A contract packer runs about forty machines in two halls and repairs them with its own fitters. It wants a six-axis collaborative arm on a movable cabinet, to load machines and stack cartons beside people. A cabinet stays at one machine for weeks and is then rolled to the next. Nothing may snag along the arm, and every joint must feel contact with a person. The arm comes with a gripper for smooth cartons, which must keep its hold if the power fails. Heavier goods are handled with the packer's own tools.

| Need | Target or limit |
|---|---|
| Payload, tool included | 20 kg, centred up to 100 mm beyond the tool face |
| Reach, shoulder axis to tool face | 1700 mm |
| Joint speed | 80°/s; wrist 180°/s |
| Repeatability | 0.1 mm |
| Work height, 1.2 m from the turning axis | 0.8 to 1.6 m |
| Cabinet with all fittings | 1250 x 1000 mm |
| Total mass | 500 kg |
| Supply | 230 V, rated 2000 W |
| Arm's protection | IP54, in rooms up to 40 °C |
| Margin against tipping, standing free, in an emergency stop at full load | 1.5 |
| Tool face | ISO 9409-1-50-4-M6 |
| At the tool | 24 V, 3 A; six inputs, six outputs |
| Supplied gripper | cartons up to 3 kg |
| Repair | drive electronics, encoder or brake changed on site with hand tools, without taking the arm apart |
| Price | under 60,000 US dollars |
| Volume | 300 a year |

# The design

The hard case is the arm stretched level with 20 kg centred 100 mm beyond the tool face. The load alone puts 20 x 9.81 x 1.8 = 353 N m on the shoulder. My link masses add about 476, so joint 2 must hold 829 N m. An emergency stop roughly doubles the tilting moment, to 1600 N m at the turning joint.

I split the reach into 845 mm of upper arm, 734 of forearm and 121 to the tool face: 1700 mm. The upper arm runs 215 mm to one side of the turning axis and the elbow steps back 225. A fork round the upper arm would share the load between two bearings, but it would stop the forearm from folding back to 160°. Side by side, the forearm's 148 mm root clears the 146 mm tube by about 225 - 74 - 73 = 78 mm. The forearm bends 160 mm aside to make room for joint 5's drive, so that the three wrist axes still meet. That costs a curved core.

**829 N m from a 4.3 N m motor**

At 160 to 1, and taking 0.6 for losses and reserve, a 4.3 N m motor gives 413 N m. The largest reducer I want to carry is rated at 382. Doubling both makes the shoulder larger and dearer. A counterweight on a 0.3 m lever would need 592 / (9.81 x 0.3) = 201 kg, which the mass limit rules out. So a spring takes 592 N m and the motor the other 237.

The spring sits inside the upper arm. A cam fixed to the shoulder pushes a roller and rod against it as the arm leans. The cam is a disc set 24 mm off the axis. With the arm level the spring presses with 24.66 kN, and 24.66 x 24 gives 592 N m; upright it gives no torque. The motor's worst pose isn't the stretched one, and it sets the spring. Fitted at 350 mm, with the forearm level and the upper arm 50° from upright, the spring would give only 18.1 x 16.5 = 299 N m, and the motor would have to hold 287 + 542 x sin 50° - 299 = 403 N m, 6% above the reducer's 382. So the spring is drawn down to 340 mm. The worst pose then lies at 42°, where the spring gives 20.2 x 14.1 = 285 N m and the motor holds 287 + 542 x sin 42° - 285 = 365. The bar is 20 mm thick, coiled to 100 mm outside, in spring steel 51CrV4, listed under its kin 42CrMo4, oil quenched and tempered. At 125° it would press with 28.5 kN, so the controller keeps joint 2 to 100° each way. That costs little, since past 108° the arm could work only over the cabinet's left edge. At 100° the force is 25.8 kN and the stress 8 x 25,800 x 80 / (π x 20³) x 1.40, about 920 MPa, which untreated wire would not stand. Upright it is about 670, and the bar's life between the two has to be worked out. Stretched level, the empty arm is pushed up by 592 - 476 = 116 N m. Leaning 100° with the forearm folded back, it is pushed up by 627 - 284 = 343, still within the 382.

Four tie rods return the force to the arm root, so the tube and its screws don't carry it. Joint 2's torque sensor is a sleeve on the shoulder that holds reducer and cam together. The spring's force closes inside it, through the reducer's own bearing, whose capacity for 25.8 kN is still to be confirmed. The sensor reads the arm's weight, its acceleration and what it touches, but not the spring.

**Six drives, three reducer sizes, two motors**

The fitters should meet one layout six times. Each drive is a cartridge: strain wave reducer, frameless motor, spring brake, two encoders, and a drive board at the back. Strain wave gears suit the 0.1 mm because they have almost no backlash. Planetary gears would cost less, but their play counts at 1.7 m.

Joint 3 holds 287 N m of 310 rated. Joint 5 holds 47 of 48. With the load swung aside, joint 4 also carries the bent forearm, about 8 kg at 0.12 m or 9 N m at right angles to the load, and comes to √(47² + 9²) = 48, its rating. Joint 2 at 80°/s turns its motor at 80 / 6 x 160 = 2133 rpm, and the wrist at 180°/s turns its motors at 3000, both at their ratings. The brakes hold 6 x 120 = 720 N m at joint 3 and 0.8 x 100 = 80 at joint 5.

A housed reducer's own bearing serves joints 2, 3, 5 and 6. At joint 1 it is too small for 1600 N m, so a 120 x 180 x 25 crossed roller bearing stands round a bare gear set. Its rollers see about 2 x 1600 / 0.1485 = 22 kN of a static 100. Joint 4 gets an 80 x 120 x 16 in the same way.

Carriers, plates and end bells are turned in 6061. Torque sensors and hubs are 7075, and rotor shafts are 42CrMo4 with ground journals. Every end bell has a land against the board's power stage, which leads its heat into the casting.

**Price and shape**

At 300 a year, milling eight hollow links from solid wastes metal and machine hours, and dies for eight castings are too much to spread over so few. The price aim settles it: A356 sand castings, each round one core, with machining mostly at the ends. The core needs openings, and these become the service openings. The straight upper arm is cheaper as drawn 6061 tube, turned at its ends. Caps and collars are PC-ABS mouldings, each screwed on so that it comes off without damage. Foam gaskets seal the caps, and lipped rubber rings seal the running seams.

Wires pass from board to board through a tube in the middle of each joint. Four wires a pole share 32 A as far as joint 3, 8 A each. They are tied on both sides of every joint so that the twist spreads. A board behind joint 6 makes the tool's 24 V and feeds two sockets in the flange. The bought gripper has one vacuum cup, and a check valve that keeps the vacuum without power.

**A cabinet that wants to tip**

In the middle of a 1000 mm cabinet the arm would reach 1200 mm past the wall. At 165 mm from the left wall it reaches 1535. I take the reach and pay in stability. Two ballast plates of 400 x 500 x 20 mm weigh 63 kg and lie low toward the right. The frame is welded from 50 x 50 x 3 tube, with a 20 mm plate under the arm whose seat is faced after welding. Panels are 2 mm sheet, laser cut and, where needed, bent.

The arm's foot lies 138 mm below the deck, which keeps its connectors inside. With the deck at 1150 mm the shoulder axis is 1356 mm above the floor, so the forearm comes down onto most of the work. The cabinet rolls on four castors and works on four levelling feet.

Frame, controller and deck come first, then the base through the deck, joint 1, shoulder, joint 2 and arm root. With the arm upright, nuts on the tie rods draw the spring down. The rods end at 650 mm from the shoulder axis and the plate on the free spring at 631, so the nuts can start. The tube goes over the compressed spring, then elbow, forearm and wrist follow. The spring is let off the same way.

**Against the brief**

Reach: met at 1700 mm. Payload: not shown yet. In joint 2's worst pose 20 kg leaves 382 - 365 = 17 N m; stretched level it leaves 23 N m at joint 3 and 1 N m at joint 5, and with the load swung aside nothing at joint 4. My link masses are estimates, so all four are to be tested, and if the wrist comes out any heavier its motors must be stronger. A load centred farther out must be lighter. Speed: met at 80 to 100°/s, wrist 180. Repeatability and IP54: to be tested. At 40 °C: to be tested; I estimate 126 °C at the large power stages in air of 45 °C.

Work height: met. For level work at 0.8 m the wrist is 1079 mm out and 556 down, 1214 from the shoulder, against 1579 available, and the upper arm leans 81° of its 100. At 1.6 m the wrist is 244 up, only 1106 away.

Size: met, at about 1130 mm over pendant and isolator handle and 886 mm over the feet. Mass: met on the specified 414 kg. My piece-by-piece estimate is nearer 450, so it must be weighed.

Supply: met for steady work. Joints 2 and 3 lift with 29 A x 48 V = 1.4 kW, and the fuse holds the whole arm to 32 A or 1.5 kW, which leaves 0.46 kW for losses. If joint 1 accelerates at the same moment the drives take 2.3 kW for up to two seconds, above the rating, so moves must be staggered.

Tipping: missed. Standing free in a stop at full load, 450 kg and the load on studs 0.383 m from the middle hold 470 x 9.81 x 0.383 = 1766 N m sideways, at best 1.1 times the 1600. The feet have holes for floor anchors, and full-load work needs them. To reach 1.5 standing free, the feet must move outward, the ballast must grow and joint 2 must stop more gently: even 500 kg and the load, on feet 1000 mm wide over all with their studs 0.44 m from the middle, hold only 520 x 9.81 x 0.44 = 2245 N m sideways, 1.4 times the stop's 1600. How much of each is needed, and how far the arm then runs on, has to be worked out, within 1250 x 1000 mm and 500 kg.

Contact: every joint has a torque sensor; the forces on a person are to be tested. Snagging: met as far as the flange's sockets, but missed at the gripper, whose own cable makes a short loop outside. It must go under a smooth cover; how that is held, and how it clears the hand and wrist as joints 5 and 6 turn, has to be worked out.

Tool face: met, with four M6 and a 6 mm pin hole on a 50 mm circle, and a 63 mm pilot. Tool supply: six inputs and six outputs met, 3 A on a hot board to be tested. Each socket gives 1.5 A of it, so a hungrier tool must plug into both. Gripper: lift met from above, 75 N against 29 N of carton, or 59 with the usual twofold reserve; its hold on a carton's side and in an emergency stop has to be worked out, and how long a leaky carton holds without power is to be tested. It can't use the arm's 20 kg.

Repair: met as far as the openings go. Joint 2's end bell, 122 mm across and 50 thick, comes out on edge, which takes √(122² + 50²) = 132 mm of the shoulder's 142 mm opening. A 117 mm slot would pass the board but not the bell, and a new brake or encoder would then mean letting off the spring and taking off the arm root. So the top of that casting is wide, and so is its cap. At the other five joints the openings are wide enough too, the tightest being joint 3's with 126 mm. At all six the arm's wires run through the middle of board and end bell, and whether their plugs pass is to be tested; any that don't pass need smaller housings. A joint without its brake is free to swing, so how the arm is propped meanwhile must be settled too.

Price: not costed, which must be done for 300 a year before release. Sand castings, drawn tube, bought reducers and shared motor sizes serve it.

One more limit remains. The joints have no hard stops, so the controller alone keeps their ranges. Each needs a stop, or a safety-rated limit in the controller, to guard the wires and the spring.

To the buyer: the model that follows doesn't yet show the new feet, ballast, gentler stop, cable cover or range limits. All five must be settled before we release the arm.

design.py (build123d, millimetres) builds the pieces and their assembly, and ends with product, the parts list, where each made piece names the folder of its shop programs. Its other words: bodies: what moves as one, the first standing still; joins: how the copies of a body hold; joints: a tree, each at 0 in the pose drawn; stops: copies that meet at the end of a range; couples: gears, screws, belts and cables; followers: pushed along until they touch; springs: their two ends; order: each copy with the way it comes from, and how far; show: about six seconds of the product at work; yearly: how many are made in a year; spec: the ratings, loads, sizes and flows of such a product; drives: what moves each axis; tools: tool points with their payload; unit: two parts of one bought reducer or screw; harnesses: wires and cables with their ends, holds and runs, cut to length. Part 1 of 5:

FILE: design.py
"""Six-axis collaborative arm, 20 kg at 1700 mm, on a movable control cabinet."""

import math
from collections import defaultdict
from functools import cache
from types import SimpleNamespace

from build123d import *


# ---------------------------------------------------------------- axes
DECK_Z = 1150  # above the floor
BASE_SUNK = 138  # the arm's mounting face lies below the deck
MOUNT_Z = DECK_Z - BASE_SUNK
SHOULDER_HEIGHT, UPPER_ARM, FOREARM, FLANGE_REACH = 344, 845, 734, 121
SHOULDER_OFFSET = 215  # from J1 to the upper arm's tube
ELBOW_OFFSET = 225  # and back to the forearm's axis
POSE = (4, -4, 118, -2, 63, -25)  # J1 to J6, counted from the arm standing straight up
TRAVEL = (360, 100, 160, 360, 360, 360)  # each way; the controller keeps these, and keeps the arm off the cabinet
SPEED = (100, 80, 100, 180, 180, 180)
RATIO = (120, 160, 120, 100, 100, 100)
SEAM, SEAM_RING_T, SEAM_LIP = 1, 5, 6  # running gap between two links, the room for the rubber ring that closes it, and the free height of its lip
PLAY, SLIP, BOND, PRESS = 0.04, 0.1, 0.05, 0.02  # on the diameter: a short spigot, a long one, a bonded seat, a reamed or ground press fit
MILLED_PLAY, BORED_PLAY, TURNED_PLAY = 0.25, 0.15, 0.08  # a large spigot in a milled, a bored and a turned socket

# ---------------------------------------------------------------- skins: rows of (radius, place along the barrel's axis)
BASE_TOP, COLUMN_R, FOOT_R, FOOT_T, FOOT_SEAT, FOOT_SEAT_R = 208, 100, 138, 22, 15, 115.5
SHOULDER_LOW = BASE_TOP + SEAM - SHOULDER_HEIGHT
SHOULDER_MOUTH, ELBOW_MOUTH, KNUCKLE_MOUTH, WRIST_MOUTH, HAND_MOUTH = 125, 119, 135, 83, 74
ROOT_MOUTH = SHOULDER_OFFSET - SHOULDER_MOUTH - SEAM
KNUCKLE_SIDE = ELBOW_OFFSET - ELBOW_MOUTH - SEAM
DRUM_R, ELBOW_R, KNUCKLE_R, WRIST_R, HAND_R = 136, COLUMN_R, 71, 66, 56  # at the seams
BASE_FLARE = [(113, FOOT_T), (105, 45), (101, 80), (COLUMN_R, 112)]  # below the deck
SHOULDER_COLUMN = [(COLUMN_R, SHOULDER_LOW), (101, -60), (102, 10), (100, 65), (94, 110), (85, 146)]
SHOULDER_DRUM = [(82, 0), (100, 30), (118, 70), (DRUM_R, SHOULDER_MOUTH)]
ROOT_DRUM = [(DRUM_R, -ROOT_MOUTH), (138, -45), (136, 0), (124, 50), (108, 92), (96, 118)]
ROOT_NECK_R, ROOT_NECK_TOP = 80, 174  # under the collar
TUBE_D, TUBE_WALL, TUBE_FROM, TUBE_TO = 146, 5, 132, 730
TUBE_BORE = TUBE_D - 2 * TUBE_WALL
TUBE_SPIGOT, TUBE_SOCKET = TUBE_D - 1.5, TUBE_BORE + 1.5  # its ends are turned and bored true
ELBOW_BARREL = [(ELBOW_R, -ELBOW_MOUTH), (99, -55), (96, 0), (90, 55), (77, 96)]
ELBOW_NECK = [(85, TUBE_TO - UPPER_ARM), (87, -80), (87, -20)]
ELBOW_COLLAR = [(85, 0), (82, 25), (78, 42)]
KNUCKLE_BARREL = [(59, -106), (70, -45), (74, 20), (73, 80), (KNUCKLE_R, KNUCKLE_MOUTH)]
KNUCKLE_NECK = [(60, 0), (80, 30), (94, 64), (ELBOW_R, KNUCKLE_SIDE)]
KNUCKLE_BOSS = [(66, 0), (65, 40), (64, 84)]  # for the side cover
WRIST_OFFSET, WRIST_NECK_L, WRIST_NECK_R, FOREARM_SPIGOT_L = 160, 116, 49, 24
WRIST_BARREL = [(WRIST_R, WRIST_MOUTH), (68, 120), (69, 160), (68, 200), (65, 240)]
HAND_BARREL = [(65, -86), (68, -45), (69, 0), (65, 40), (HAND_R, HAND_MOUTH)]
HAND_NECK = [(56, 0), (60, 40), (WRIST_R, WRIST_MOUTH - SEAM)]
# oval sections: place along the link, side offset, half depth, half width
FOREARM_ROWS = [(150, 0, 54, 54), (180, 0, 53, 53), (210, 1, 52, 52), (260, 8, 49, 49), (315, 21, 47, 48), (370, 48, 44, 48),
                (425, 88, 41, 49), (480, 127, 40, 46), (535, 151, 40, 42), (580, 159, 44, 44), (FOREARM - WRIST_NECK_L, WRIST_OFFSET, WRIST_NECK_R, WRIST_NECK_R)]
FOREARM_COLLAR = [(KNUCKLE_R, 0), (66, 15), (58, 28)]
WRIST_BULB = [(z, WRIST_OFFSET, deep, wide) for z, deep, wide in ((FOREARM_SPIGOT_L - WRIST_NECK_L, 73, 59), (-72, 78, 63), (-45, 77, 63), (-15, 72, 54), (20, 55, 36))]
WRIST_COLLAR = [(0, 0, *WRIST_BULB[0][2:]), (13, 0, 64, 56), (26, 0, 55, 53), (40, 0, 50, 50)]
SADDLE_ROWS = [(44, -14, 126, 105), (71, -12, 118, 102), (98, -10, 110, 98), (125, -8, 103, 95), (152, -7, 97, 93)]
COLLAR_ROWS = [SADDLE_ROWS[-1], (168, -6, 93, 91), (181, -3, 87, 86), (190, 0, 78, 78)]
SADDLE_TIP_Y = -40
SADDLE_EDGE = [(-125, 118), (-100, 96), (-75, 70), (-58, 50), (SADDLE_TIP_Y, 43), (-22, 51), (0, 73), (40, 104), (95, 144)]  # y and z, seen from the side
# the collars' screws
WRIST_COLLAR_BORE, WRIST_COLLAR_SCREWS, ELBOW_COLLAR_SCREWS, FOREARM_COLLAR_SCREWS = 95, (64, 20), (80, 30), (62, 45)  # radius, and angle from the joint between the halves
SADDLE_SCREW_Z, ROOT_COLLAR_SCREW_Z, COVER_BOSS_W = 146, 168, 11
# caps, from the rim to the crown
SHOULDER_CAP = ((82, 0), (78, 11), (69, 22), (57, 29))  # the J2 board and end bell come out on edge under it
ROOT_CAP = ((93, 0), (89, 14), (78, 31), (61, 43))
ELBOW_CAP = ((74, 0), (70, 11), (61, 22), (49, 29))
SIDE_COVER = ((61, 0), (58, 8), (52, 14), (43, 18))
KNUCKLE_CAP = ((56, 0), (53, 10), (46, 19), (35, 26))
HAND_CAP = ((62, 0), (59, 24), (52, 50), (40, 72))
WRIST_CAP = ((62, 0), (58, 14), (49, 28), (38, 38))
CAP_WALL, CAP_SUNK, CAP_RIM, CAP_SCREW_IN, CAP_FOOT_D, LENS_T = 2.5, 2.5, 11, 6, 5.6, 4
CAP_DISH, CAP_DISH_SHARE = 1.5, 0.75  # the sunk disc in a crown: its depth, and its share of the diameter
GASKET_T, GASKET_GAP = 2, 1.4  # foam, free and squeezed
DECK_COLLAR_R, DECK_COLLAR_H, DECK_COLLAR_WALL = 153, 28, 3
DECK_HOLE = 2 * FOOT_R + 4  # the arm is lowered through it in one piece

# ---------------------------------------------------------------- inside the castings
WALL, THIN_WALL, STOCK, PRINT, LEAD_IN = 6, 5, 2.5, 35, 0.6  # each room runs on outside as a core print
CAM_WAY_R, CAM_WAY_W, ROOT_BORE_R, ROOT_BORE_L = 129.5, 25, 129, 13  # the arm root is cut clear of the cam, and its mouth bored to pass over it
BASE_PCD, BASE_BOLTS, BASE_DOWEL, BASE_DOWEL_SUNK, BASE_SOCKET_Z, SIGNAL_SOCKET_Z, BASE_SOCKET_R = 250, 8, 8, 12, 70, 38, 108
ELBOW_SPIGOT_L, TUBE_SCREWS, TUBE_DOWEL, ROOT_SCREW_Z, ELBOW_SCREW_Z = 38, 12, 8, 155, 712
FOREARM_SPIGOT_D, FOREARM_BORE, FOREARM_SCREWS, FOREARM_FLANGE_T, FOREARM_NECK_R = 84, 68, 8, 10, 55.3


class Sizes(SimpleNamespace):
    __hash__ = object.__hash__


class Drive(Sizes):
    """One size of drive cartridge. Its axis is z, a housed reducer's flange seats on z = 0, and the output looks up"""
    cup = False

    def __init__(self, like=None, **sizes):
        super().__init__(**{**(vars(like) if like else {}), **sizes})
        if self.cup:
            self.race_low = self.race_top - self.race_w
            self.spline_top = self.race_low - self.clamp_t - self.clamp_m - 1 - self.m  # the clamp ring's screw heads turn over the spline's
            self.spline_low = self.spline_top - self.spline_w
            self.cup_end = self.spline_top + self.cup_l
            self.in_z = self.spline_low - PILOT - 1
            self.depth = -self.spline_low - 1
            self.joint_z = self.mount_z + self.carrier_t  # the face between carrier and bearing housing
            self.carrier = self.race_d
        self.rear = like or self  # the size whose motor, brake, encoders and board it takes
        self.top = self.out_z + self.sensor_t  # the face that the next link bears on
        self.collar = self.quill + 7
        self.front = self.in_z - 6  # top of the front ball bearing
        self.stack_top = self.front - self.bearing_w - self.heads - 1.5
        self.stack_end = self.stack_top - self.stack
        self.plate_top = self.stack_end - self.heads - 4
        self.balls = (self.shaft + self.bearing) / 2  # where a bearing's two rings meet
        self.washer_z = self.plate_top - self.bearing_w - WAVE_H
        self.carrier_end = self.plate_top - PLATE_SPIGOT
        self.brake_top = self.carrier_end - PLATE_FLANGE
        self.brake_end = self.brake_top - self.brake_h
        self.reader_end = self.brake_end - POSTS[0] - BOARD_T
        self.code_top = self.reader_end - 1
        self.bell_floor = self.code_top - CODE_RING_L - 1
        self.bell_end = self.bell_floor - BELL_FLOOR
        self.board_z = self.bell_end - POSTS[1]
        self.brake_d = self.motor - 2
        self.sleeve = self.motor + 7.4  # the carrier round the stator
        self.tail = self.shaft - 1  # the rotor shaft behind its bearings
        self.lead_r = self.motor / 2 - self.rim - 1.5


class CupDrive(Drive):
    """Where a housed reducer's own bearing can't take the link's tilt, a large crossed roller bearing stands round a cup component set"""
    cup = True


PLATE_SPIGOT, PLATE_FLANGE, SEAL_W, BOARD_T, NOTCH_W, NOTCH_R, FLAT_DEPTH = 11, 4, 7, 1.6, 15, 3.5, 0.8
BELL_PILOT, BELL_FLOOR, BELL_NOTCH, TAIL_W, CODE_RING_L, SET_SCREW_L = 2, 6, 8, 4, 7, 4
PAD_T, PAD_GAP = 1.3, 1  # the thermal pad under a board's bridge, free and squeezed
WAVE_H, WAVE_T = 2.4, 0.6  # a wave washer as fitted, 4.8 high when free
POSTS, TALL_POST = (8, 6, 12), 20  # spacers under the encoder, the drive board and the tie brackets
HEAT_LAND = POSTS[1] - PAD_GAP  # how far the land under that pad stands off the end bell
FLANGE_SCREWS, INPUT_SCREWS, BEAMS, PILOT, ACCESS_D, ACCESS_AT = 12, 6, 8, 4, 7.5, 63
DOWEL_PROUD, DOWEL_PLAY = 5, 0.02  # the dowel is pressed into a sensor's inner ring (J2: the output flange), and slips into the drive's output
# Axial screws clamp every link on its sensor's outer ring. They go in from the sensor's side before it is on the reducer ("first"),
# from that side through holes in the drive's casting ("behind"), or through the link ("front").
LARGE = Drive(size=40, label="size 40", od=175, flange=14, pcd=158, m=6, body=140, depth=40, out_z=30, in_z=-48, bore=46, quill=55, out_d=118, out_pcd=86, out_n=12, out_m=8, in_d=64, in_pcd=55, in_m=4,
              motor=115, stack=25, heads=6.5, gap_d=87, rotor_bore=72, rim=2.8, shaft=70, bearing=90, bearing_w=10, carrier=146, carrier_t=6, lip=4, seat_t=14,
              sensor="size 40", sensor_d=164, sensor_t=16, beams=(53, 63), link="first", link_pcd=148, link_n=12, link_m=6, dowel=5,
              brake_h=18, brake_pcd=104, tube=32, tube_wall=2.5, journal=30, tail_bearing=37, post_r=42, board_d=112, land_r=34, land_w=42, pad=(16, 40),
              flange_screw=30, sensor_screw=25, link_screw=20, bell_screw=45, seam_in=92, seam_r=COLUMN_R)
SMALL = Drive(size=20, label="size 20", od=95, flange=8, pcd=84, m=3, body=74, depth=25.5, out_z=19, in_z=-31.5, bore=21, quill=26, out_d=62, out_pcd=46, out_n=8, out_m=4, in_d=34, in_pcd=27.5, in_m=3,
              motor=70, stack=10, heads=5, gap_d=51, rotor_bore=42, rim=2, shaft=40, bearing=52, bearing_w=7, carrier=78, carrier_t=4, lip=17, seat_t=9,
              sensor="size 20", sensor_d=98, sensor_t=12, beams=(32, 38), link="front", link_pcd=87, link_n=8, link_m=4, link_grip=21, dowel=3,
              brake_h=14, brake_pcd=61, tube=19, tube_wall=2.5, journal=17, tail_bearing=23, post_r=28, board_d=76, land_r=22, land_w=28, pad=(12, 26),
              flange_screw=20, sensor_screw=16, link_screw=30, bell_screw=40, seam_in=50, seam_r=HAND_R)
WIDE = Drive(SMALL, lip=15, sensor="size 20 wide", sensor_d=116, link="behind", link_pcd=107, link_screw=20, seam_in=59, seam_r=WRIST_R)
# J1's bearing tilts with 830 N m at rest and 1600 in a brake stop: 22 kN of its static 100
TURRET = CupDrive(LARGE, label="size 40 cup", od=228, flange=8, pcd=214, mount_z=-74, head_z=-60, seat_t=16,
                  race_bore=120, race_d=180, race_w=25, race_pitch=148.5, roller=9.5, race_top=-9, clamp_t=5, clamp_m=5, clamp_screw=16, seal=(135, 160, 12), tube_seal=(32, 47, 7), bore=44,
                  spline_d=135, spline_w=17, spline_pcd=120, spline_screw=30, teeth_d=101.6, cup_l=28.6, cup_wall=1.2, boss_d=64, boss_t=6.5, boss_pcd=50, boss_m=10, boss_screw=25)
# J4's tilts with 240 N m at rest and 505 in a brake stop of J3: 11 kN of its static 42
MEDIUM = CupDrive(SMALL, size=25, label="size 25", od=138, pcd=131, m=4, mount_z=-12, head_z=11.5, out_z=22, out_d=76, out_pcd=58, out_n=12, out_m=5, lip=20, seat_t=11,
                  race_bore=80, race_d=120, race_w=16, race_pitch=99, roller=6, race_top=11, clamp_t=4, clamp_m=4, clamp_screw=12, seal=(90, 110, 8), tube_seal=(19, 30, 7),
                  spline_d=85, spline_w=10, spline_pcd=75, spline_screw=20, teeth_d=63.5, cup_l=21.8, cup_wall=0.8, boss_d=40, boss_t=5.5, boss_pcd=30, boss_m=6, boss_screw=16,
                  sensor="size 25", sensor_d=130, sensor_t=14, beams=(38, 46), link_pcd=120, link_m=5, link_grip=FOREARM_FLANGE_T, dowel=4,
                  flange_screw=35, link_screw=20, seam_in=64, seam_r=KNUCKLE_R)
CUP_SCREWS, BOSS_SCREWS, BOSS_SUNK, CUP_ROOM, CARRIER_PILOT, HOUSING_SKIRT_R = 16, 8, 3, 1.25, 8, 72.2
NIP = 0.2  # more than a bearing's ring may lack in width, so that the screws always clamp it
# The spring's 26 kN go from the arm root through a solid steel flange and the reducer back to the cam: 1.9 kN at the worst link screw, whose friction holds 3.3.
# J2's torque sensor, the shoulder's nose, carries reducer and cam together, and so lies outside that loop
SPRUNG = Drive(LARGE, link_pcd=144, link_n=20, link_m=8, link_screw=25)
OUTPUT_FLANGE_CLAMPS = ((0, -60), (0, 60))  # holes that hold it on the mill
NOSE = Sizes(sensor_d=240, sensor_t=16, top=-1, beams=(90, 100), sleeve=176, length=64, link_pcd=220, link_n=16, link_m=6, link_screw=20, link_grip=7, dowel=6)  # its z runs into the shoulder
BRACKET_T, BRACKET_W, BRACKET_H, BRACKET_IN, BRACKET_PITCH, POST_HOLE = 1, 8, 13, 5, 9, 3.2  # tie bracket
TIE_Z, TIE_NOTCH = 8, (2, 3)
TIE_BRIDGE_W, TIE_BRIDGE_H = 12.5, 3.2  # of a tie mount

# ---------------------------------------------------------------- gravity compensator in the upper arm, along z from J2
# The spring has 265 N/mm: 18.8 kN upright, 24.7 kN with the arm level, where the cam turns it into 592 N m, and 25.8 kN at 100 degrees.
# Its bar, quenched in oil and tempered to 48 HRC, sees 880 MPa with the arm level and 920 at the end; end grinding, peening and presetting are no steps of their own
CAM_R, CAM_THROW, CAM_T, CAM_FLAT, CAM_RECESS, CAM_RECESS_R, CAM_GRIP = 113, 24, 20, 87, 4, 85, 7
CAM_CLAMPS = ((-78, -72), (78, -72))  # holes that hold it on the mill
ROLLER_D, ROLLER_BORE, ROLLER_W, ROLLER_RACE = 72, 30, 29, 44
ROLLER_Z = CAM_R - CAM_THROW + ROLLER_D / 2
ROD_D, ROD_BORE, ROD_FLOOR, ROD_STROKE, ROD_DOWEL, FORK_FLATS, FORK_FROM, FORK_TO, FORK_SLOT = 80, 60, 177, 39, 5, 72, 103, 145, 60
PLUG_TOP, BUSH_D, BUSH_L = 194, 85, 60
SEAT_Z, SEAT_T, SEAT_R, SPRING_PILOT = 196, 8, 67.3, 12
SPRING_D, SPRING_WIRE, SPRING_COILS, SPRING_FREE, SPRING_FITTED = 100, 20, 12, 411, 340
SPRING_Z = SEAT_Z + SEAT_T
ABUTMENT_Z, ABUTMENT_T = SPRING_Z + SPRING_FITTED, 16
GUIDE_D, GUIDE_STEM, GUIDE_PLAY = SPRING_D - 2 * SPRING_WIRE - 1.5, 40, 0.3  # the coils can stray 0.75, and have 3.5 to the conduit and 3 to the tie rods
GUIDE_TO = SPRING_Z + SPRING_FREE - 8  # it reaches the abutment over the free spring
LEDGE_R, LEDGE_Z = 47, 108  # the ring in the arm root that anchors the tie rods
TIE_R, TIE_ANGLES, TIE_ROD_FROM, TIE_ROD_L, TIE_THREADS = 58, (60, 120, 240, 300), 110, 540, (24, 100)  # long enough to start the nuts over the free spring
CONDUIT_D, CONDUIT_R, CONDUIT_ANGLE, CONDUIT_FROM, CONDUIT_TO = 14, 60.5, 270, 170, 580
SEAT_NOTCH, ABUTMENT_NOTCH = CONDUIT_D + 2, CONDUIT_D + 0.2  # the spring seat passes the conduit, and the abutment holds it off the spring

# ---------------------------------------------------------------- tool flange (ISO 9409-1-50-4-M6) and gripper, along z from J5
FLANGE_PILOT, FLANGE_RECESS, FLANGE_PCD, FLANGE_DOWEL, FLANGE_FLOOR = 63, 31.5, 50, 6, 107
FLANGE_R, FLANGE_END_R, ADAPTER_R, FLANGE_LAND, ADAPTER_LAND = 54, 49, 39, 12, 16  # flange and adapter form one tapering neck, straight at each end
SOCKET_Z, SOCKET_ANGLES, SOCKET_R, SOCKET_SUNK = 100, (315, 45), 49.5, 4.5
POTTING_D, POTTING_L = 9, 11  # a socket's leads are potted in a tail, which keeps them off the flange's thread
ADAPTER_L, ADAPTER_SKIRT, ADAPTER_GRIP, GRIPPER_SPIGOT = 40, 5.5, 8, 64
GRIPPER_W, GRIPPER_L, CUP_D, CUP_L = 84, 84, 44, 32

# ---------------------------------------------------------------- cabinet; J1 stands at x = y = 0
LEFT_X, RIGHT_X, END_X, HALF_DEPTH, END_HALF = -165, 745, 835, 410, 375
SHEET, BEND_R, WRAP, JOINT_GAP, DECK_T = 2, 5, 16, 2, 10
BOX, BOX_WALL = 50, 3  # the frame's square tube
POST_X = (LEFT_X + SHEET + BOX / 2, 225, RIGHT_X - BOX / 2)
POST_Y = HALF_DEPTH - SHEET - BOX / 2
FLOOR_Z, FLOOR_T = 128, 12
FRAME_LOW, FRAME_TOP = FLOOR_Z + FLOOR_T, DECK_Z - DECK_T
PANEL_TOP, UPPER_SEAM, SKIRT_TOP = FRAME_TOP - 1, 770, 340
PANEL_X = (LEFT_X + WRAP + 1, RIGHT_X - WRAP + 1)
SKIRT_KNEE, SKIRT_TOE = 140, 486  # the skirt's sloping end
UPPER_ROW, LOWER_ROWS, BOTTOM_ROWS = FRAME_TOP - BOX / 2, (748, 360), (320, FRAME_LOW + BOX / 2)  # panel screws
WALL_ROWS, WALL_SKIRT_ROWS, DECK_SCREW_X = (1062, 715, 385), (295, 190), (-80, 300, 680)
RAIL_Z, RAIL_SCREW_X = 410, (62, 656)
SLOTS, SLOT_L, SLOT_W, SLOT_TOP, SLOT_PITCH = 8, 570, 10, 1044, 26
ARM_PLATE_T, ARM_PLATE_HALF, ARM_PLATE_HOLE, ARM_SEAT, NUT_ROOM, SHELF_T, SHELF_HALF = 20, 250, 160, 1, 12, 3, 300
ARM_PLATE_Z = MOUNT_Z + ARM_SEAT - ARM_PLATE_T
TONGUE, TONGUE_LAP = (280, 36), 14  # on the upper panel's back, it reaches behind the lower panel
SHELF_Z = RAIL_Z + BOX / 2 + SHELF_T
BALLAST, BALLAST_X, BALLAST_SCREW_Y = (400, 500, 20), 470, 100
FEET = [(x, side * POST_Y) for x in POST_X[::2] for side in (-1, 1)]  # they screw up into the posts
CASTORS, CASTOR_HOLES = [(x, y) for x in (-10, 560) for y in (-300, 300)], (80, 60)  # J1 stands within their wheelbase, and they swivel clear of the raised feet
CONTROLLER, CONTROLLER_X, DIN_X = (390, 525, 290), 410, 680
PENDANT, PENDANT_Y, PENDANT_Z, HOLDER_OUT, HOLDER_LIP, HOLDER = (320, 280, 44), 205, 578, 24, 40, (320, 270)
CLAMP_AT, CLIP_AT, HOOK_AT, GLAND_AT, LEFT_STOP_AT = (-235, 787), (-65, 979), (-295, 953), (-60, 290), (70, 285)  # y and z on the left wall
HOOK_OUT, HOOK_H, HOOK_T, PENDANT_CABLE_D = 62, 104, 4, 8
COIL_HOOK_AT, COIL_TURNS, COIL_R, COIL_PITCH = (-215, 235), 3, 115, 10  # the pendant's spare cable hangs at the skirt; hook-and-loop tape through the hook's window keeps its turns side by side
STOP_Z, STOP_HOLE = 265, 22.3
ISOLATOR_AT, INLET_AT, STUD_AT, FAN_AT = (150, 700), (150, 560), (215, 500), (-120, 600)  # y and z on the end wall

# ---------------------------------------------------------------- threads
PITCH = {3: 0.5, 4: 0.7, 5: 0.8, 6: 1, 8: 1.25, 10: 1.5, 12: 1.75, 16: 2}
CLEAR = {3: 3.4, 4: 4.5, 5: 5.5, 6: 6.6, 8: 9, 10: 11, 12: 13.5}
HEAD = {3: 5.5, 4: 7, 5: 8.5, 6: 10, 8: 13, 10: 16, 12: 18}
KEY = {3: 2.5, 4: 3, 5: 4, 6: 5, 8: 6, 10: 8, 12: 10}
BUTTON = {3: 5.7, 4: 7.6, 5: 9.5, 6: 10.5}
SPACER_THREAD, DOWEL_L, BRAKE_GRIP, SHAFT_WEB, BOARD_NOTCHES = 6, 12, 10, 4, (90, 180)
BRIDGE, PEG_R, PEG_PITCH, PEG_D = 300, 24.3, 21.74, 3  # the motor plug's side of a drive board, and the pegs of a Mega-Fit header
RIVET_NUT_D, RIVET_NUT_L, RIVET_NUT_THREAD = 9, 11.2, 6.5  # M6, as set
STUD_NUT, LUGS_T, WASHER_T = 5.2, 1.6, 2.5  # the earth stud's first nut, its two ring lugs, an M12 washer
FOOT_STUD, PORT_H, FAN_T, CLAMP_H, CLIP_MOUTH = 175, 12, 25, 32, 7  # bought units
FOOT_D, FOOT_PAD_T, ANCHOR_PITCH, STUD_WAY = 120, 4, 90, 18  # a bolt-down levelling foot, and the hole that its stud rises through

# ================================================================ shared features
UP = (Align.CENTER, Align.CENTER, Align.MIN)
DOWN = (Align.CENTER, Align.CENTER, Align.MAX)
ABOVE, BELOW, NEAR, FAR = Location(), Rot(180, 0, 0), Rot(90, 0, 0), Rot(-90, 0, 0)  # axes along +z, -z, -y and +y


def lift(z):
    return Pos(0, 0, z)


def spin(degrees):
    return Rot(0, 0, degrees)


def polar(r, degrees, z=0):
    return r * math.cos(math.radians(degrees)), r * math.sin(math.radians(degrees)), z


def angles(count, start=0):
    return [start + 360 * k / count for k in range(count)]


def circle(pcd, count, z=0, start=None):
    """Places on a bolt circle; they straddle x unless a start angle is given."""
    return [Pos(*polar(pcd / 2, a, z)) for a in angles(count, 180 / count if start is None else start)]


def radial(r, degrees, z):
    """Places on a cylinder, each looking outward."""
    return [spin(a) * Pos(r, 0, z) * Rot(0, 90, 0) for a in degrees]


def turned(outline, at=ABOVE, corner=chamfer):
    """A solid of revolution about z; a third number in a corner (radius, z) breaks it."""
    with BuildPart() as solid:
        with BuildSketch(Plane.XZ) as section:
            with BuildLine():
                Polyline(*[p[:2] for p in outline], close=True)
            make_face()
            for r, z, size in [p for p in outline if len(p) == 3]:
                corner(section.vertices().sort_by_distance((r, z, 0))[0], size)
        revolve(axis=Axis.Z)
    return at * solid.part


def ring(bore, d, z0, z1, at=ABOVE):
    return turned([(bore / 2, z0), (d / 2, z0), (d / 2, z1), (bore / 2, z1)], at)


def barrel(rows, at=ABOVE, before=(), after=()):
    """A smooth solid of revolution through the rows; straight corners may lead into and out of them."""
    outline = [*before, *rows, *after]
    with BuildPart() as solid:
        with BuildSketch(Plane.XZ) as section:
            with BuildLine():
                Spline(*rows)
                Polyline(rows[-1], *after, (0, outline[-1][1]), (0, outline[0][1]), *before, rows[0])
            make_face()
            for (r, z), corners in ((rows[0], before), (rows[-1], after)):
                if corners:
                    fillet(section.vertices().sort_by_distance((r, z, 0))[0], 3)
        revolve(axis=Axis.Z)
    return at * solid.part


def inside(rows, wall, z0, z1):
    """Rows from z0 to z1 that lie one wall within the given ones."""
    curve = Edge.make_spline([Vector(r, z) for r, z in rows])
    fine = [(curve @ (k / 120), curve % (k / 120)) for k in range(121)]
    nearest = lambda z: min(fine, key=lambda spot: abs(spot[0].Y - z))
    return [(nearest(z)[0].X - wall / nearest(z)[1].Y, z) for z in (z0 + (z1 - z0) * k / 5 for k in range(6))]


def oval(rows, wall=0):
    """A smooth limb along z through oval sections."""
    with BuildPart() as limb:
        for z, offset, deep, wide in rows:
            with BuildSketch(Plane.XY.offset(z)):
                with Locations((0, offset)):
                    if max(row[3] - row[2] for row in rows) > 0:
                        Ellipse(wide - wall, deep - wall, rotation=90)
                    else:
                        Ellipse(deep - wall, wide - wall)
        loft()
    return limb.part


def blended(main, *branches):
    """Barrels that meet, each branch with a fillet round its root."""
    with BuildPart() as skin:
        add(main)
        for branch, radius in branches:
            before = skin.part
            add(branch)
            fillet(new_edges(before, branch, combined=skin.part), radius)
    return skin.part


def holes(places, d, depth, thread=0, pitch=0, sink=0, bore=None, ream=False):
    """Holes that go in against each place's z. thread: the tapped length; sink: a countersink's diameter; bore: a counterbore's diameter and depth."""
    return [SimpleNamespace(place=place, d=d, depth=depth, thread=thread, pitch=pitch, sink=sink, bore=bore, ream=ream) for place in places]


def tapped(places, m, length, pitch=None):
    pitch = pitch or PITCH[m]
    return holes(places, m - pitch, length + 2 * pitch, thread=length, pitch=pitch)


def tapped_for(places, m, engaged):
    """Blind threads that run on past the tips of their screws."""
    return tapped(places, m, engaged + 2 * PITCH[m])


def counterbored(places, m, depth, sunk=None):
    return holes(places, CLEAR[m], depth, bore=(HEAD[m] + 1, sunk or m + 0.5))


def countersunk(places, m, depth, over=1):
    """For ISO 10642 heads that end at the places; the cone runs on outward."""
    return holes([place * lift(over) for place in places], CLEAR[m], depth + over, sink=2.24 * m + 2 * over)


def drills(hole_list):
    """What the holes take away."""
    cutters = []
    for h in hole_list:
        mouth = [(h.d / 2, 0)]
        if h.thread:
            mouth = [((h.d + h.pitch) / 2, 0), ((h.d + h.pitch) / 2, -h.thread), (h.d / 2, -h.thread)]
        elif h.sink:
            mouth = [(h.sink / 2, 0), (h.d / 2, (h.d - h.sink) / 2)]
        elif h.bore:
            mouth = [(h.bore[0] / 2, 0), (h.bore[0] / 2, -h.bore[1]), (h.d / 2, -h.bore[1])]
        cutters.append(turned([(0, 0), *mouth, (h.d / 2, -h.depth), (0, -h.depth)], h.place * spin(37)))
    return cutters


def notch(r, degrees, z0, z1, width=NOTCH_W):
    """A way for leads, open to the rim from radius r."""
    with BuildPart() as way:
        with BuildSketch(Plane.XY.offset(z0)):
            with PolarLocations(r + 15, 1, degrees):
                RectangleRounded(30, width, NOTCH_R)
        extrude(amount=z1 - z0)
    return way.part


# ================================================================ standard parts
@cache
def make_screw(standard, m, length):
    """The head bears on z = 0 (a countersunk one ends there), and the shank points down."""
    head = {"ISO4762": [(m / 2, 0), (HEAD[m] / 2, 0), (HEAD[m] / 2, m, m / 10), (0, m)],
            "ISO7380": [(m / 2, 0), (BUTTON.get(m, 0) / 2, 0), (BUTTON.get(m, 0) / 2, 0.12 * m), (0.72 * m, 0.38 * m), (0.45 * m, 0.55 * m), (0, 0.55 * m)],
            "ISO10642": [(m / 2, -0.62 * m), (1.12 * m, 0), (0, 0)]}[standard]
    with BuildPart() as screw:
        add(turned([(0, -length), (m / 2, -length, m / 10), *head]))
        with BuildSketch(Plane.XY.offset(head[-1][1])):
            RegularPolygon(KEY[m] / (2 if standard == "ISO4762" else 2.5), 6, major_radius=False)
        extrude(amount=-0.45 * m, mode=Mode.SUBTRACT)
    return screw.part


@cache
def make_pin(d, length):
    with BuildPart() as pin:
        Cylinder(d / 2, length, align=UP)
        chamfer(pin.edges().filter_by(GeomType.CIRCLE), 0.4)
    return pin.part


@cache
def make_diamond_pin(d, length, head):
    """Its head bears along y only, so that the pitch to the round dowel may stray"""
    with BuildPart() as pin:
        add(make_pin(d, length))
        with BuildSketch(Plane.XY.offset(length)):
            Circle(d)
            Polygon((0.38 * d, 0), (0, 0.66 * d), (-0.38 * d, 0), (0, -0.66 * d), align=None, mode=Mode.SUBTRACT)
        extrude(amount=-head, mode=Mode.SUBTRACT)
    return pin.part


@cache
def make_set_screw(m, length):
    with BuildPart() as screw:
        add(turned([(0, -length), (m / 2, -length, m / 6), (m / 2, 0, m / 10), (0, 0)]))
        with BuildSketch():
            RegularPolygon(m / 4, 6, major_radius=False)
        extrude(amount=-length / 2, mode=Mode.SUBTRACT)
    return screw.part


@cache
def make_sleeve(bore, d, length):
    """A plain ring or bush."""
    with BuildPart() as sleeve:
        Cylinder(d / 2, length, align=UP)
        Hole(bore / 2)
        chamfer(sleeve.edges().filter_by(GeomType.CIRCLE), 0.3)
    return sleeve.part


@cache
def make_nut(m, across, height, collar=0):
    with BuildPart() as nut:
        with BuildSketch():
            RegularPolygon(across / 2, 6, major_radius=False)
        extrude(amount=height)
        if collar:
            Cylinder(across / 2 - 0.5, height + collar, align=UP)
        Hole(m / 2)
    return nut.part


@cache
def make_rivet_nut():
    """Its head lies flush; the collar that setting folds behind the wall is left out"""
    r, neck = RIVET_NUT_D / 2, RIVET_NUT_THREAD - RIVET_NUT_L
    with BuildPart() as nut:
        add(turned([(3, -RIVET_NUT_L), (r, -RIVET_NUT_L, 0.4), (r, -0.5), (r + 0.5, 0), (3.6, 0), (3.6, neck), (3, neck)]))
    return nut.part


@cache
def make_spacer(length):
    """Hexagon spacer, M3 male below and female above."""
    with BuildPart() as spacer:
        with BuildSketch():
            RegularPolygon(2.75, 6, major_radius=False)
        extrude(amount=length)
        Cylinder(1.5, SPACER_THREAD, align=DOWN)
        with Locations((0, 0, length)):
            Hole(1.5, min(SPACER_THREAD, length - 1))
    return spacer.part


# ================================================================ drive cartridges
def carrier_screws(d):
    return radial(d.sleeve / 2 - 0.2, angles(4, 35), d.plate_top - PLATE_SPIGOT / 2)


def brake_screws(d, z):
    return circle(d.brake_pcd, 3, z, 80)


def bell_screws(d, z):
    return [p * BELOW for p in circle(d.brake_pcd, 3, z, 105)]


def rotor_set_screw(d):
    return radial((d.tail - BOND) / 2 - FLAT_DEPTH + SET_SCREW_L, [90], d.brake_end - CODE_RING_L / 2)[0]


def output_set_screw(d):
    return radial(d.journal / 2 + SET_SCREW_L, [60], d.code_top - CODE_RING_L + 2.5)[0]


def set_screw_hole(place):
    return holes([place * lift(0.5)], 3, SET_SCREW_L + 1)


def posts(d, z):
    return circle(2 * d.post_r, 3, z, 0)


def bracket_posts(d, z=0):
    return [Pos(d.post_r - k * BRACKET_PITCH, 0, z) for k in range(2)]


def output_dowel(d, z):
    return Pos(-d.out_pcd / 2, 0, z)


def reducer_output_holes(d):
    return holes(circle(d.out_pcd, d.out_n, d.out_z), d.out_m, 2.5 * d.out_m)


def wave_generator_holes(d):
    return holes([p * BELOW for p in circle(d.in_pcd, INPUT_SCREWS, d.in_z)], d.in_m, d.in_m + 2)


@cache
def make_reducer_housing(d):
    """Circular spline and the outer ring of the crossed roller bearing."""
    with BuildPart() as case:
        add(turned([(d.quill / 2 + 0.5, -d.depth), (d.body / 2, -d.depth, 0.8), (d.body / 2, 0), (d.od / 2, 0), (d.od / 2, d.flange), (d.body / 2, d.flange),
                    (d.body / 2, d.out_z - 1, 0.8), (d.out_d / 2 + 0.1, d.out_z - 1), (d.out_d / 2 + 0.1, 2), (d.quill / 2 + 0.5, 2)]))
        add(drills(holes(circle(d.pcd, FLANGE_SCREWS, d.flange), CLEAR[d.m], d.flange)), mode=Mode.SUBTRACT)
    return case.part


@cache
def make_reducer_output(d):
    """Flexspline and the inner ring of the crossed roller bearing; it is ordered with its dowel hole as a slip fit."""
    with BuildPart() as output:
        add(turned([(d.quill / 2 + 0.5, 2.1), (d.out_d / 2, 2.1), (d.out_d / 2, d.out_z, 0.5), (d.collar / 2, d.out_z), (d.collar / 2, d.out_z - PILOT), (d.quill / 2 + 0.5, d.out_z - PILOT)]))
        add(drills(reducer_output_holes(d) + holes([output_dowel(d, d.out_z)], d.dowel + DOWEL_PLAY, DOWEL_L / 2)), mode=Mode.SUBTRACT)
    return output.part


@cache
def make_wave_generator(d):
    with BuildPart() as quill:
        add(turned([(d.bore / 2, d.in_z), (d.in_d / 2, d.in_z, 0.4), (d.in_d / 2, -d.depth - 0.4), (d.quill / 2, -d.depth - 0.4), (d.quill / 2, d.out_z - PILOT - 2), (d.bore / 2, d.out_z - PILOT - 2)]))
        add(drills(wave_generator_holes(d)), mode=Mode.SUBTRACT)
    return quill.part


@cache
def make_circular_spline(d):
    """The teeth of a component set are left off, and its ellipse is drawn round"""
    return hollowed(lift(d.spline_low) * make_sleeve(d.teeth_d, d.spline_d, d.spline_w), drills(holes(circle(d.spline_pcd, CUP_SCREWS, d.spline_top), CLEAR[d.m], d.spline_w)))


def boss_screws(d, z):
    return [p * BELOW for p in circle(d.boss_pcd, BOSS_SCREWS, z)]


@cache
def make_flexspline(d):
    r, boss, bore, under = d.teeth_d / 2 - 0.25, d.boss_d / 2, d.tube / 2 + 0.5, d.cup_end - d.boss_t
    with BuildPart() as cup:
        add(turned([(bore, d.cup_end), (boss, d.cup_end, 0.4), (boss, under + 0.5 + d.cup_wall), (r, under + 0.5 + d.cup_wall), (r, d.spline_low + 1), (r - d.cup_wall, d.spline_low + 1),
                    (r - d.cup_wall, under + 0.5), (boss, under + 0.5), (boss, under), (bore, under)]))
        add(drills(holes(boss_screws(d, under), CLEAR[d.boss_m], d.boss_t)), mode=Mode.SUBTRACT)
    return cup.part


@cache
def make_wave_plug(d):
    """A component set's wave generator; a lip seal in its bore keeps the grease from the motor."""
    r, (_, seal_d, seal_w), low = d.teeth_d / 2 - 0.3 - d.cup_wall, d.tube_seal, d.spline_low + 1
    with BuildPart() as plug:
        add(turned([(d.bore / 2, d.in_z), (d.in_d / 2, d.in_z, 0.4), (d.in_d / 2, low), (r, low), (r, d.spline_top, 1), (seal_d / 2, d.spline_top, 0.5),
                    (seal_d / 2, d.spline_top - seal_w), (d.bore / 2, d.spline_top - seal_w)]))
        add(drills(wave_generator_holes(d)), mode=Mode.SUBTRACT)
    return plug.part


@cache
def make_roller_ring(d, outer):
    """The crossed rollers are drawn as a ridge on the inner ring"""
    middle, way_r, back = d.race_top - d.race_w / 2, (d.race_pitch + PLAY * outer) / 2, (d.race_d if outer else d.race_bore) / 2
    edge = d.race_pitch / 2 + (0.25 if outer else -0.25)
    with BuildPart() as race:
        add(turned([(back, d.race_low, 0.6), (back, d.race_top, 0.6), (edge, d.race_top), (edge, middle + d.roller / 2 + way_r - edge), (way_r + d.roller / 2, middle),
                    (edge, middle - d.roller / 2 - way_r + edge), (edge, d.race_low)]))
    return race.part


def bearing_housing_blank(d):
    bore, seal, step_z, face = d.race_d / 2, d.seal[1] / 2, d.lip + SEAM - SEAM_RING_T, d.joint_z + NIP
    if d is TURRET:  # its flange lies under the deck collar
        foot = [(d.seam_r, d.head_z), (d.od / 2, d.head_z, 0.6), (d.od / 2, face, 0.3)]
    else:  # a skirt covers the carrier's flange, and meets the knuckle in a hairline
        foot = [(HOUSING_SKIRT_R, d.mount_z + 9), (HOUSING_SKIRT_R, d.mount_z + 0.2, 0.2), (d.od / 2 + 0.2, d.mount_z + 0.2, 0.3), (d.od / 2 + 0.2, face)]
    return turned([(seal, d.lip, 0.8), (d.seam_in, d.lip, LEAD_IN), (d.seam_in, step_z), (d.seam_r, step_z), *foot, (bore, face, 0.8), (bore, d.race_top), (seal, d.race_top)])


def bearing_housing_holes(d):
    if d is TURRET:
        return holes([p * BELOW for p in circle(d.pcd, CUP_SCREWS, d.joint_z + NIP)], CLEAR[d.m], d.flange + 1)
    return counterbored(circle(d.pcd, CUP_SCREWS, d.lip), d.m, d.lip - d.joint_z + 0.5, d.lip - d.head_z)


@cache
def make_bearing_housing(d):
    """Carries on the link's skin up to the seam, and holds the crossed roller bearing's outer ring and its seal."""
    with BuildPart() as housing:
        add(bearing_housing_blank(d))
        add(drills(bearing_housing_holes(d)), mode=Mode.SUBTRACT)
    return housing.part


def cup_room_r(d):
    return d.teeth_d / 2 + CUP_ROOM


def clamp_screws(d, z):
    return [p * BELOW for p in circle(round(cup_room_r(d) + d.race_bore / 2), CUP_SCREWS, z)]


def output_hub_blank(d):
    bore, spigot, face, land, boss, end = (d.tube + BOND) / 2, (d.collar - PLAY) / 2, d.out_d / 2 - 3, d.seal[0] / 2, (d.boss_d + PLAY) / 2, d.race_low + NIP
    return turned([(bore, d.out_z + 3, 0.4), (spigot, d.out_z + 3, 0.4), (spigot, d.out_z), (face, d.out_z, 0.5), (face, d.lip + 1), (land, d.lip + 1, 1.5), (land, d.race_top), (d.race_bore / 2, d.race_top),
                   (d.race_bore / 2, end, 0.5), (cup_room_r(d), end, 0.3), (cup_room_r(d), d.cup_end - BOSS_SUNK), (boss, d.cup_end - BOSS_SUNK, 0.4), (boss, d.cup_end), (bore, d.cup_end)])


def output_hub_holes(d):
    return (tapped_for(circle(d.out_pcd, d.out_n, d.out_z), d.out_m, d.sensor_screw - d.sensor_t + d.out_m + 0.5) + holes([output_dowel(d, d.out_z)], d.dowel + DOWEL_PLAY, DOWEL_L / 2 + 1, ream=True)
            + tapped_for(boss_screws(d, d.cup_end), d.boss_m, d.boss_screw - d.boss_t) + tapped_for(clamp_screws(d, d.race_low + NIP), d.clamp_m, d.clamp_screw - d.clamp_t))


@cache
def make_output_hub(d):
    """Sits in the crossed roller bearing's inner ring, and joins the flexspline to the torque sensor."""
    with BuildPart() as hub:
        add(output_hub_blank(d))
        add(drills(output_hub_holes(d)), mode=Mode.SUBTRACT)
    return hub.part


def clamp_ring_blank(d):
    return lift(d.race_low - d.clamp_t) * make_sleeve(2 * cup_room_r(d), d.seal[0], d.clamp_t)


def clamp_ring_holes(d):
    return holes(clamp_screws(d, d.race_low - d.clamp_t), CLEAR[d.clamp_m], d.clamp_t + 0.5)


@cache
def make_clamp_ring(d):
    """Holds the inner ring on the output hub."""
    with BuildPart() as clamp:
        add(clamp_ring_blank(d))
        add(drills(clamp_ring_holes(d)), mode=Mode.SUBTRACT)
    return clamp.part


@cache
def make_stator(d):
    coil_in, coil_out = d.gap_d / 2 + 1, d.motor / 2 - d.rim
    with BuildPart() as stator:
        add(ring(d.gap_d, d.motor, d.stack_end, d.stack_top))
        add(turned([(coil_in, d.stack_end - d.heads, 1), (coil_out, d.stack_end - d.heads), (coil_out, d.stack_top + d.heads, 1), (coil_in, d.stack_top + d.heads, 1)]))
    return stator.part


def make_magnet_rotor(d):
    return make_sleeve(d.rotor_bore, d.gap_d - 1.2, d.stack)


def ball_row(d, play=0):
    """The balls are drawn as a rib on the inner ring"""
    return ring(d.shaft + 2, d.balls + 3 + play, (d.bearing_w - 3 - play) / 2, (d.bearing_w + 3 + play) / 2)


@cache
def make_bearing_inner_ring(d):
    with BuildPart() as race:
        add([make_sleeve(d.shaft, d.balls - PLAY, d.bearing_w), ball_row(d)])
    return race.part


@cache
def make_bearing_outer_ring(d):
    return hollowed(make_sleeve(d.balls, d.bearing, d.bearing_w), [ball_row(d, PLAY)])


@cache
def make_wave_washer(d):
    """Pushes on the rear bearing's outer ring, which slides, and so preloads both bearings."""
    rise = (WAVE_H - WAVE_T) / 2
    rims = [Edge.make_spline([polar(r, a, rise + polar(rise, 3 * a)[0]) for a in angles(36)], periodic=True) for r in (d.balls / 2 + 0.3, d.bearing / 2 - 0.2)]
    with BuildPart() as washer:
        extrude(Face.make_surface_from_curves(*rims), amount=WAVE_T, dir=(0, 0, 1))
    return washer.part


@cache
def make_tail_bearing_ring(d, outer):
    """The balls are drawn as a rib on the inner ring"""
    balls, play = (d.journal + d.tail_bearing) / 2, PLAY * outer
    with BuildPart() as race:
        add(make_sleeve(balls, d.tail_bearing, TAIL_W) if outer else make_sleeve(d.journal, balls - PLAY, TAIL_W))
        add(ring(d.journal + 1, balls + 1 + play, (TAIL_W - 1.5 - play) / 2, (TAIL_W + 1.5 + play) / 2), mode=Mode.SUBTRACT if outer else Mode.ADD)
    return race.part


@cache
def make_rotor_code_ring(d):
    return hollowed(lift(d.brake_end - CODE_RING_L) * make_sleeve(d.tail, d.shaft + 6, CODE_RING_L), drills(set_screw_hole(rotor_set_screw(d))))


@cache
def make_shaft_seal(shaft, d, width):
    lip, rim = shaft / 2, d / 2
    with BuildPart() as seal:
        add(turned([(lip + 1, 0), (rim, 0, 0.5), (rim, width), (rim - 1.5, width), (rim - 1.5, 1.5), (lip + 2.2, 1.5), (lip + 2.2, width - 1), (lip + 1, width - 1), (lip, width - 2), (lip, width - 2.5)]))
    return seal.part


@cache
def make_brake(d):
    """Coil, springs and armature in one body; the friction disc runs in its groove."""
    with BuildPart() as brake:
        add(ring(d.shaft + 7, d.brake_d, d.brake_end, d.brake_top))
        add(ring(0, d.bearing + 2, d.brake_top - 6.2, d.brake_top - 2.8), mode=Mode.SUBTRACT)
        add(notch(d.bearing / 2 + 2.5, 180, d.brake_end, d.brake_top), mode=Mode.SUBTRACT)
        add(drills(counterbored([p * BELOW for p in brake_screws(d, d.brake_end)], 3, d.brake_h, d.brake_h - BRAKE_GRIP) + brake_holes(d)
                   + holes(bell_screws(d, d.brake_end), CLEAR[3], d.brake_h)), mode=Mode.SUBTRACT)
    return brake.part


def brake_holes(d):
    return holes([p * BELOW for p in posts(d, d.brake_end)], 3, SPACER_THREAD + 1)


@cache
def make_brake_disc(d):
    with BuildPart() as disc:
        add(ring(0, d.shaft + 6, d.brake_end + 1, d.brake_top - 2))
        add(ring(0, d.bearing + 1, d.brake_top - 6, d.brake_top - 3))
        with BuildSketch(Plane.XY.offset(d.brake_end)):  # it slides on the two flats that drive it, so that both its faces grip
            Circle(d.tail / 2)
            Rectangle(d.tail, d.tail - 2 * FLAT_DEPTH, mode=Mode.INTERSECT)
        extrude(amount=d.brake_h, mode=Mode.SUBTRACT)
    return disc.part

@cache
def make_encoder_reader(d):
    """Reads the rotor's ring above it and the output's ring below it."""
    with BuildPart() as reader:
        add(ring(d.tube + 4, 2 * d.post_r + 9, d.reader_end, d.reader_end + BOARD_T))
        add(notch(d.post_r - 1, 180, d.reader_end, d.reader_end + BOARD_T), mode=Mode.SUBTRACT)
        add(notch(d.post_r + 2.5, 270, d.reader_end, d.reader_end + BOARD_T), mode=Mode.SUBTRACT)
        add(drills(holes(posts(d, d.reader_end + BOARD_T), POST_HOLE, BOARD_T) + holes(bell_screws(d, d.reader_end), 5, BOARD_T)), mode=Mode.SUBTRACT)
    return reader.part


@cache
def make_output_code_ring(d):
    top, bore, hub = d.code_top, (d.journal + PRESS) / 2, d.journal / 2 + SET_SCREW_L
    with BuildPart() as code_ring:
        add(turned([(bore, top), (d.shaft / 2 + 3, top), (d.shaft / 2 + 3, top - 2), (hub, top - 2), (hub, top - CODE_RING_L), (bore, top - CODE_RING_L)]))
        add(drills(set_screw_hole(output_set_screw(d))), mode=Mode.SUBTRACT)
    return code_ring.part


def motor_carrier_blank(d):
    floor, seat, coil, race = -d.depth - 1, (d.carrier - SLIP) / 2, d.motor / 2 - d.rim + 1, (d.bearing + PLAY) / 2
    if d.cup:  # it centres the circular spline, and its spigot presses the crossed roller bearing's outer ring
        pilot, spigot = (d.spline_d + PLAY) / 2, (d.race_d - TURNED_PLAY) / 2
        head = [(pilot, floor), (pilot, floor + PILOT, 0.5), (pilot + 3, floor + PILOT), (d.seal[1] / 2, d.race_low), (spigot, d.race_low, 0.6), (spigot, d.joint_z), (d.od / 2, d.joint_z, 0.3),
                (d.od / 2, d.mount_z, 0.3), (seat, d.mount_z), (seat, d.mount_z - CARRIER_PILOT), (d.sleeve / 2, floor - 3 * d.m - 4)]
    else:
        head = [((d.body + PLAY) / 2, floor), ((d.body + PLAY) / 2, 0, 0.5), (d.od / 2, 0, 0.5), (d.od / 2, -d.carrier_t), (seat, -d.carrier_t), (seat, floor - 3), (d.sleeve / 2, floor - 5)]
    return turned([*head, (d.sleeve / 2, d.carrier_end, 0.8),
                   ((d.motor + BOND) / 2, d.carrier_end, 0.5), ((d.motor + BOND) / 2, d.stack_top), (coil, d.stack_top), (coil, d.front - d.bearing_w), (race, d.front - d.bearing_w, 0.5),
                   (race, d.front), (d.bearing / 2 - 2, d.front), (d.bearing / 2 - 2, d.front + 2), (d.bearing / 2, d.front + 2), (d.bearing / 2, floor, 0.8)])


def motor_carrier_holes(d):
    if d.cup:
        flange = holes(circle(d.pcd, CUP_SCREWS, d.joint_z), CLEAR[d.m], d.carrier_t + 1) + tapped_for(circle(d.spline_pcd, CUP_SCREWS, d.spline_low), d.m, d.spline_screw - d.spline_w)
    else:
        flange = holes(circle(d.pcd, FLANGE_SCREWS), CLEAR[d.m], d.carrier_t + 1)
    return flange + countersunk(carrier_screws(d), 3, 4.5, 0.3)


@cache
def make_motor_carrier(d):
    """Centres the reducer, and holds the seal, the front bearing and the stator."""
    with BuildPart() as carrier:
        add(motor_carrier_blank(d))
        add(drills(motor_carrier_holes(d)), mode=Mode.SUBTRACT)
    return carrier.part


def rear_plate_blank(d):
    shoulder, race = d.washer_z, (d.bearing + PLAY) / 2
    return turned([(race, d.plate_top, 0.5), (d.motor / 2, d.plate_top, 0.5), (d.motor / 2, d.carrier_end), (d.sleeve / 2, d.carrier_end), (d.sleeve / 2, d.brake_top + BELL_PILOT),
                   (d.motor / 2, d.brake_top + BELL_PILOT), (d.motor / 2, d.brake_top, 0.3), (d.balls / 2, d.brake_top), (d.balls / 2, shoulder), (race, shoulder)])


def rear_plate_holes(d):
    rim = [p * lift((d.motor - d.sleeve) / 2 + 0.2) for p in carrier_screws(d)]
    return tapped(rim, 3, 5.5) + tapped([p * BELOW for p in brake_screws(d, d.brake_top)] + bell_screws(d, d.brake_top), 3, 8)


@cache
def make_rear_plate(d):
    with BuildPart() as plate:
        add(rear_plate_blank(d))
        add(notch(d.bearing / 2 + 2.5, 180, d.brake_top, d.plate_top), mode=Mode.SUBTRACT)
        add(drills(rear_plate_holes(d)), mode=Mode.SUBTRACT)
    return plate.part


def rotor_shaft_blank(d):
    journal, seat, tail, bore, end = (d.shaft + PRESS) / 2, (d.rotor_bore - BOND) / 2, (d.tail - BOND) / 2, (d.in_d + PLAY) / 2, d.brake_end - CODE_RING_L
    return turned([(bore, d.in_z + PILOT, 0.4), (journal, d.in_z + PILOT, 0.8), (journal, d.front - d.bearing_w), (journal + 2, d.front - d.bearing_w), (journal + 2, d.stack_top), (seat, d.stack_top),
                   (seat, d.plate_top), (journal, d.plate_top), (journal, d.brake_top), (tail, d.brake_top - 1), (tail, end, 0.4), (bore, end, 0.4),
                   (bore, d.in_z - SHAFT_WEB), (d.bore / 2, d.in_z - SHAFT_WEB), (d.bore / 2, d.in_z), (bore, d.in_z)])


def rotor_shaft_holes(d):
    return holes(circle(d.in_pcd, INPUT_SCREWS, d.in_z), CLEAR[d.in_m], SHAFT_WEB + 1)


@cache
def make_rotor_shaft(d):
    with BuildPart() as shaft:
        add(rotor_shaft_blank(d))
        with Locations((0, 0, d.brake_top - 1)):  # flats for the brake disc
            with GridLocations(0, d.tail - 2 * FLAT_DEPTH - BOND + 4, 1, 2):
                Box(d.tail, 4, 40, align=DOWN, mode=Mode.SUBTRACT)
        add(drills(rotor_shaft_holes(d)), mode=Mode.SUBTRACT)
    return shaft.part


def end_bell_blank(d):
    rim, bore, race, lip, back = d.brake_top + BELL_PILOT, (d.motor + SLIP) / 2, (d.tail_bearing + PRESS) / 2, d.tail_bearing / 2 - 1, d.bell_end - HEAT_LAND
    return turned([(bore, rim, 0.3), (d.sleeve / 2, rim, 0.3), (d.sleeve / 2, back, 0.8), (lip, back, 0.3), (lip, d.bell_floor - TAIL_W), (race, d.bell_floor - TAIL_W), (race, d.bell_floor, 0.3), (bore, d.bell_floor)])


def end_bell_holes(d):
    return counterbored(bell_screws(d, d.bell_end), 3, BELL_FLOOR + 1) + tapped([p * BELOW for p in posts(d, d.bell_end)], 3, BELL_FLOOR + 1)


@cache
def make_end_bell(d):
    """Centred on the rear plate. It carries the cable tube's ball bearing and the board, and leads the bridge's heat through the carrier to the casting."""
    with BuildPart() as bell:
        add(end_bell_blank(d))
        with BuildSketch(Plane.XY.offset(d.bell_end)):
            Circle(d.sleeve)
            with PolarLocations(d.land_r + 20, 1, -BRIDGE):
                Rectangle(40, d.land_w, mode=Mode.SUBTRACT)
        extrude(amount=-HEAT_LAND, mode=Mode.SUBTRACT)
        for degrees in BOARD_NOTCHES:
            add(notch(d.post_r - 1, -degrees, d.bell_end, d.bell_end + BELL_NOTCH), mode=Mode.SUBTRACT)
        add(drills(end_bell_holes(d)), mode=Mode.SUBTRACT)
    return bell.part


@cache
def make_thermal_pad(d):
    with BuildPart() as pad:
        Box(*d.pad, PAD_T, align=UP)
    return pad.part


@cache
def make_cable_tube(d):
    """Its tail is turned for the output's code ring and the ball bearing beside it."""
    bore, journal = d.tube / 2 - d.tube_wall, d.journal / 2
    with BuildPart() as tube:
        add(turned([(bore, d.board_z - 3, 0.3), (journal, d.board_z - 3, 0.3), (journal, d.code_top), (d.tube / 2, d.code_top, 0.4), (d.tube / 2, d.out_z + 3, 0.4), (bore, d.out_z + 3, 0.5)]))
    return tube.part


@cache
def make_tube_collar(d):
    """Holds the cable tube in the reducer's output, and centres the torque sensor."""
    with BuildPart() as collar:
        add(turned([((d.tube + BOND) / 2, d.out_z - PILOT, 0.4), ((d.collar - PLAY) / 2, d.out_z - PILOT, 0.4), ((d.collar - PLAY) / 2, d.out_z + 3, 0.4), ((d.tube + BOND) / 2, d.out_z + 3)]))
    return collar.part


def torque_sensor_blank(d):
    rim, bore = (d.sensor_d - (BORED_PLAY if d is SMALL else MILLED_PLAY)) / 2, d.tube / 2 - d.tube_wall + 0.5
    return turned([(bore, d.top, 4), (rim, d.top, 0.6), (rim, d.out_z + 1, 0.4), (d.out_d / 2 - 3, d.out_z + 1), (d.out_d / 2 - 4, d.out_z), (d.collar / 2, d.out_z, 0.4), (d.collar / 2, d.out_z + 3), (bore, d.out_z + 3)])


def sensor_slots(d):
    """Middle radius, width and (start, sweep) of the slots between the beams."""
    r, width = sum(d.beams) / 2, d.beams[1] - d.beams[0]
    beam = math.degrees((width + d.sensor_t / 2) / r)
    return r, width, [(a + beam / 2, 360 / BEAMS - beam) for a in angles(BEAMS)]


def link_screws(d, z):
    return circle(d.link_pcd, d.link_n, z)


def link_dowel(d, z):
    return Pos(-d.link_pcd / 2, 0, z)


def torque_sensor_holes(d):
    both = counterbored(circle(d.out_pcd, d.out_n, d.top), d.out_m, d.sensor_t + 1) + holes([output_dowel(d, d.top)], d.dowel - PRESS, d.sensor_t + 1, ream=True)
    if d is SPRUNG:  # for the tie bracket's spacers
        both += tapped(bracket_posts(d, d.top), 3, 7)
    under = [p * BELOW for p in link_screws(d, d.out_z + 1)]
    outer = {"first": counterbored(under, d.link_m, d.sensor_t), "behind": holes(link_screws(d, d.top), CLEAR[d.link_m], d.sensor_t), "front": tapped(link_screws(d, d.top), d.link_m, d.sensor_t + 1)}
    return both + outer[d.link] + holes([link_dowel(d, d.top)], d.dowel + 0.02, d.sensor_t, ream=True)


def slotted(d, blank, hole_list):
    r, width, arcs = sensor_slots(d)
    with BuildPart() as sensor:
        add(blank)
        with BuildSketch(Plane.XY.offset(d.top - d.sensor_t)):
            for start, sweep in arcs:
                SlotArc(Edge.make_circle(r, start_angle=start, end_angle=start + sweep), width)
        extrude(amount=d.sensor_t, dir=(0, 0, 1), mode=Mode.SUBTRACT)
        add(drills(hole_list), mode=Mode.SUBTRACT)
    return sensor.part


@cache
def make_torque_sensor(d):
    """An inner ring on the reducer and an outer ring on the next link, joined by eight beams."""
    return slotted(d, torque_sensor_blank(d), torque_sensor_holes(d))


def output_flange_clamp_holes():
    return holes([Pos(x, y, SPRUNG.top) for x, y in OUTPUT_FLANGE_CLAMPS], CLEAR[6], SPRUNG.sensor_t + 1)


@cache
def make_output_flange():
    """Joins the J2 reducer to the arm root."""
    with BuildPart() as flange:
        add(torque_sensor_blank(SPRUNG))
        add(drills(torque_sensor_holes(SPRUNG) + output_flange_clamp_holes()), mode=Mode.SUBTRACT)
    return flange.part


def nose_sensor_blank():
    rim, relief, sleeve, bore, end = (NOSE.sensor_d - MILLED_PLAY) / 2, NOSE.beams[1] + 1, NOSE.sleeve / 2, SPRUNG.carrier / 2, -NOSE.length
    return turned([(relief, 0, 0.3), (rim, 0, LEAD_IN), (rim, -NOSE.sensor_t, 3), (sleeve, -NOSE.sensor_t), (sleeve, end, 0.5), (bore, end, LEAD_IN),
                   (bore, end + 24), (bore + 7, end + 31), (bore + 7, NOSE.top, 0.5), (relief, NOSE.top)])
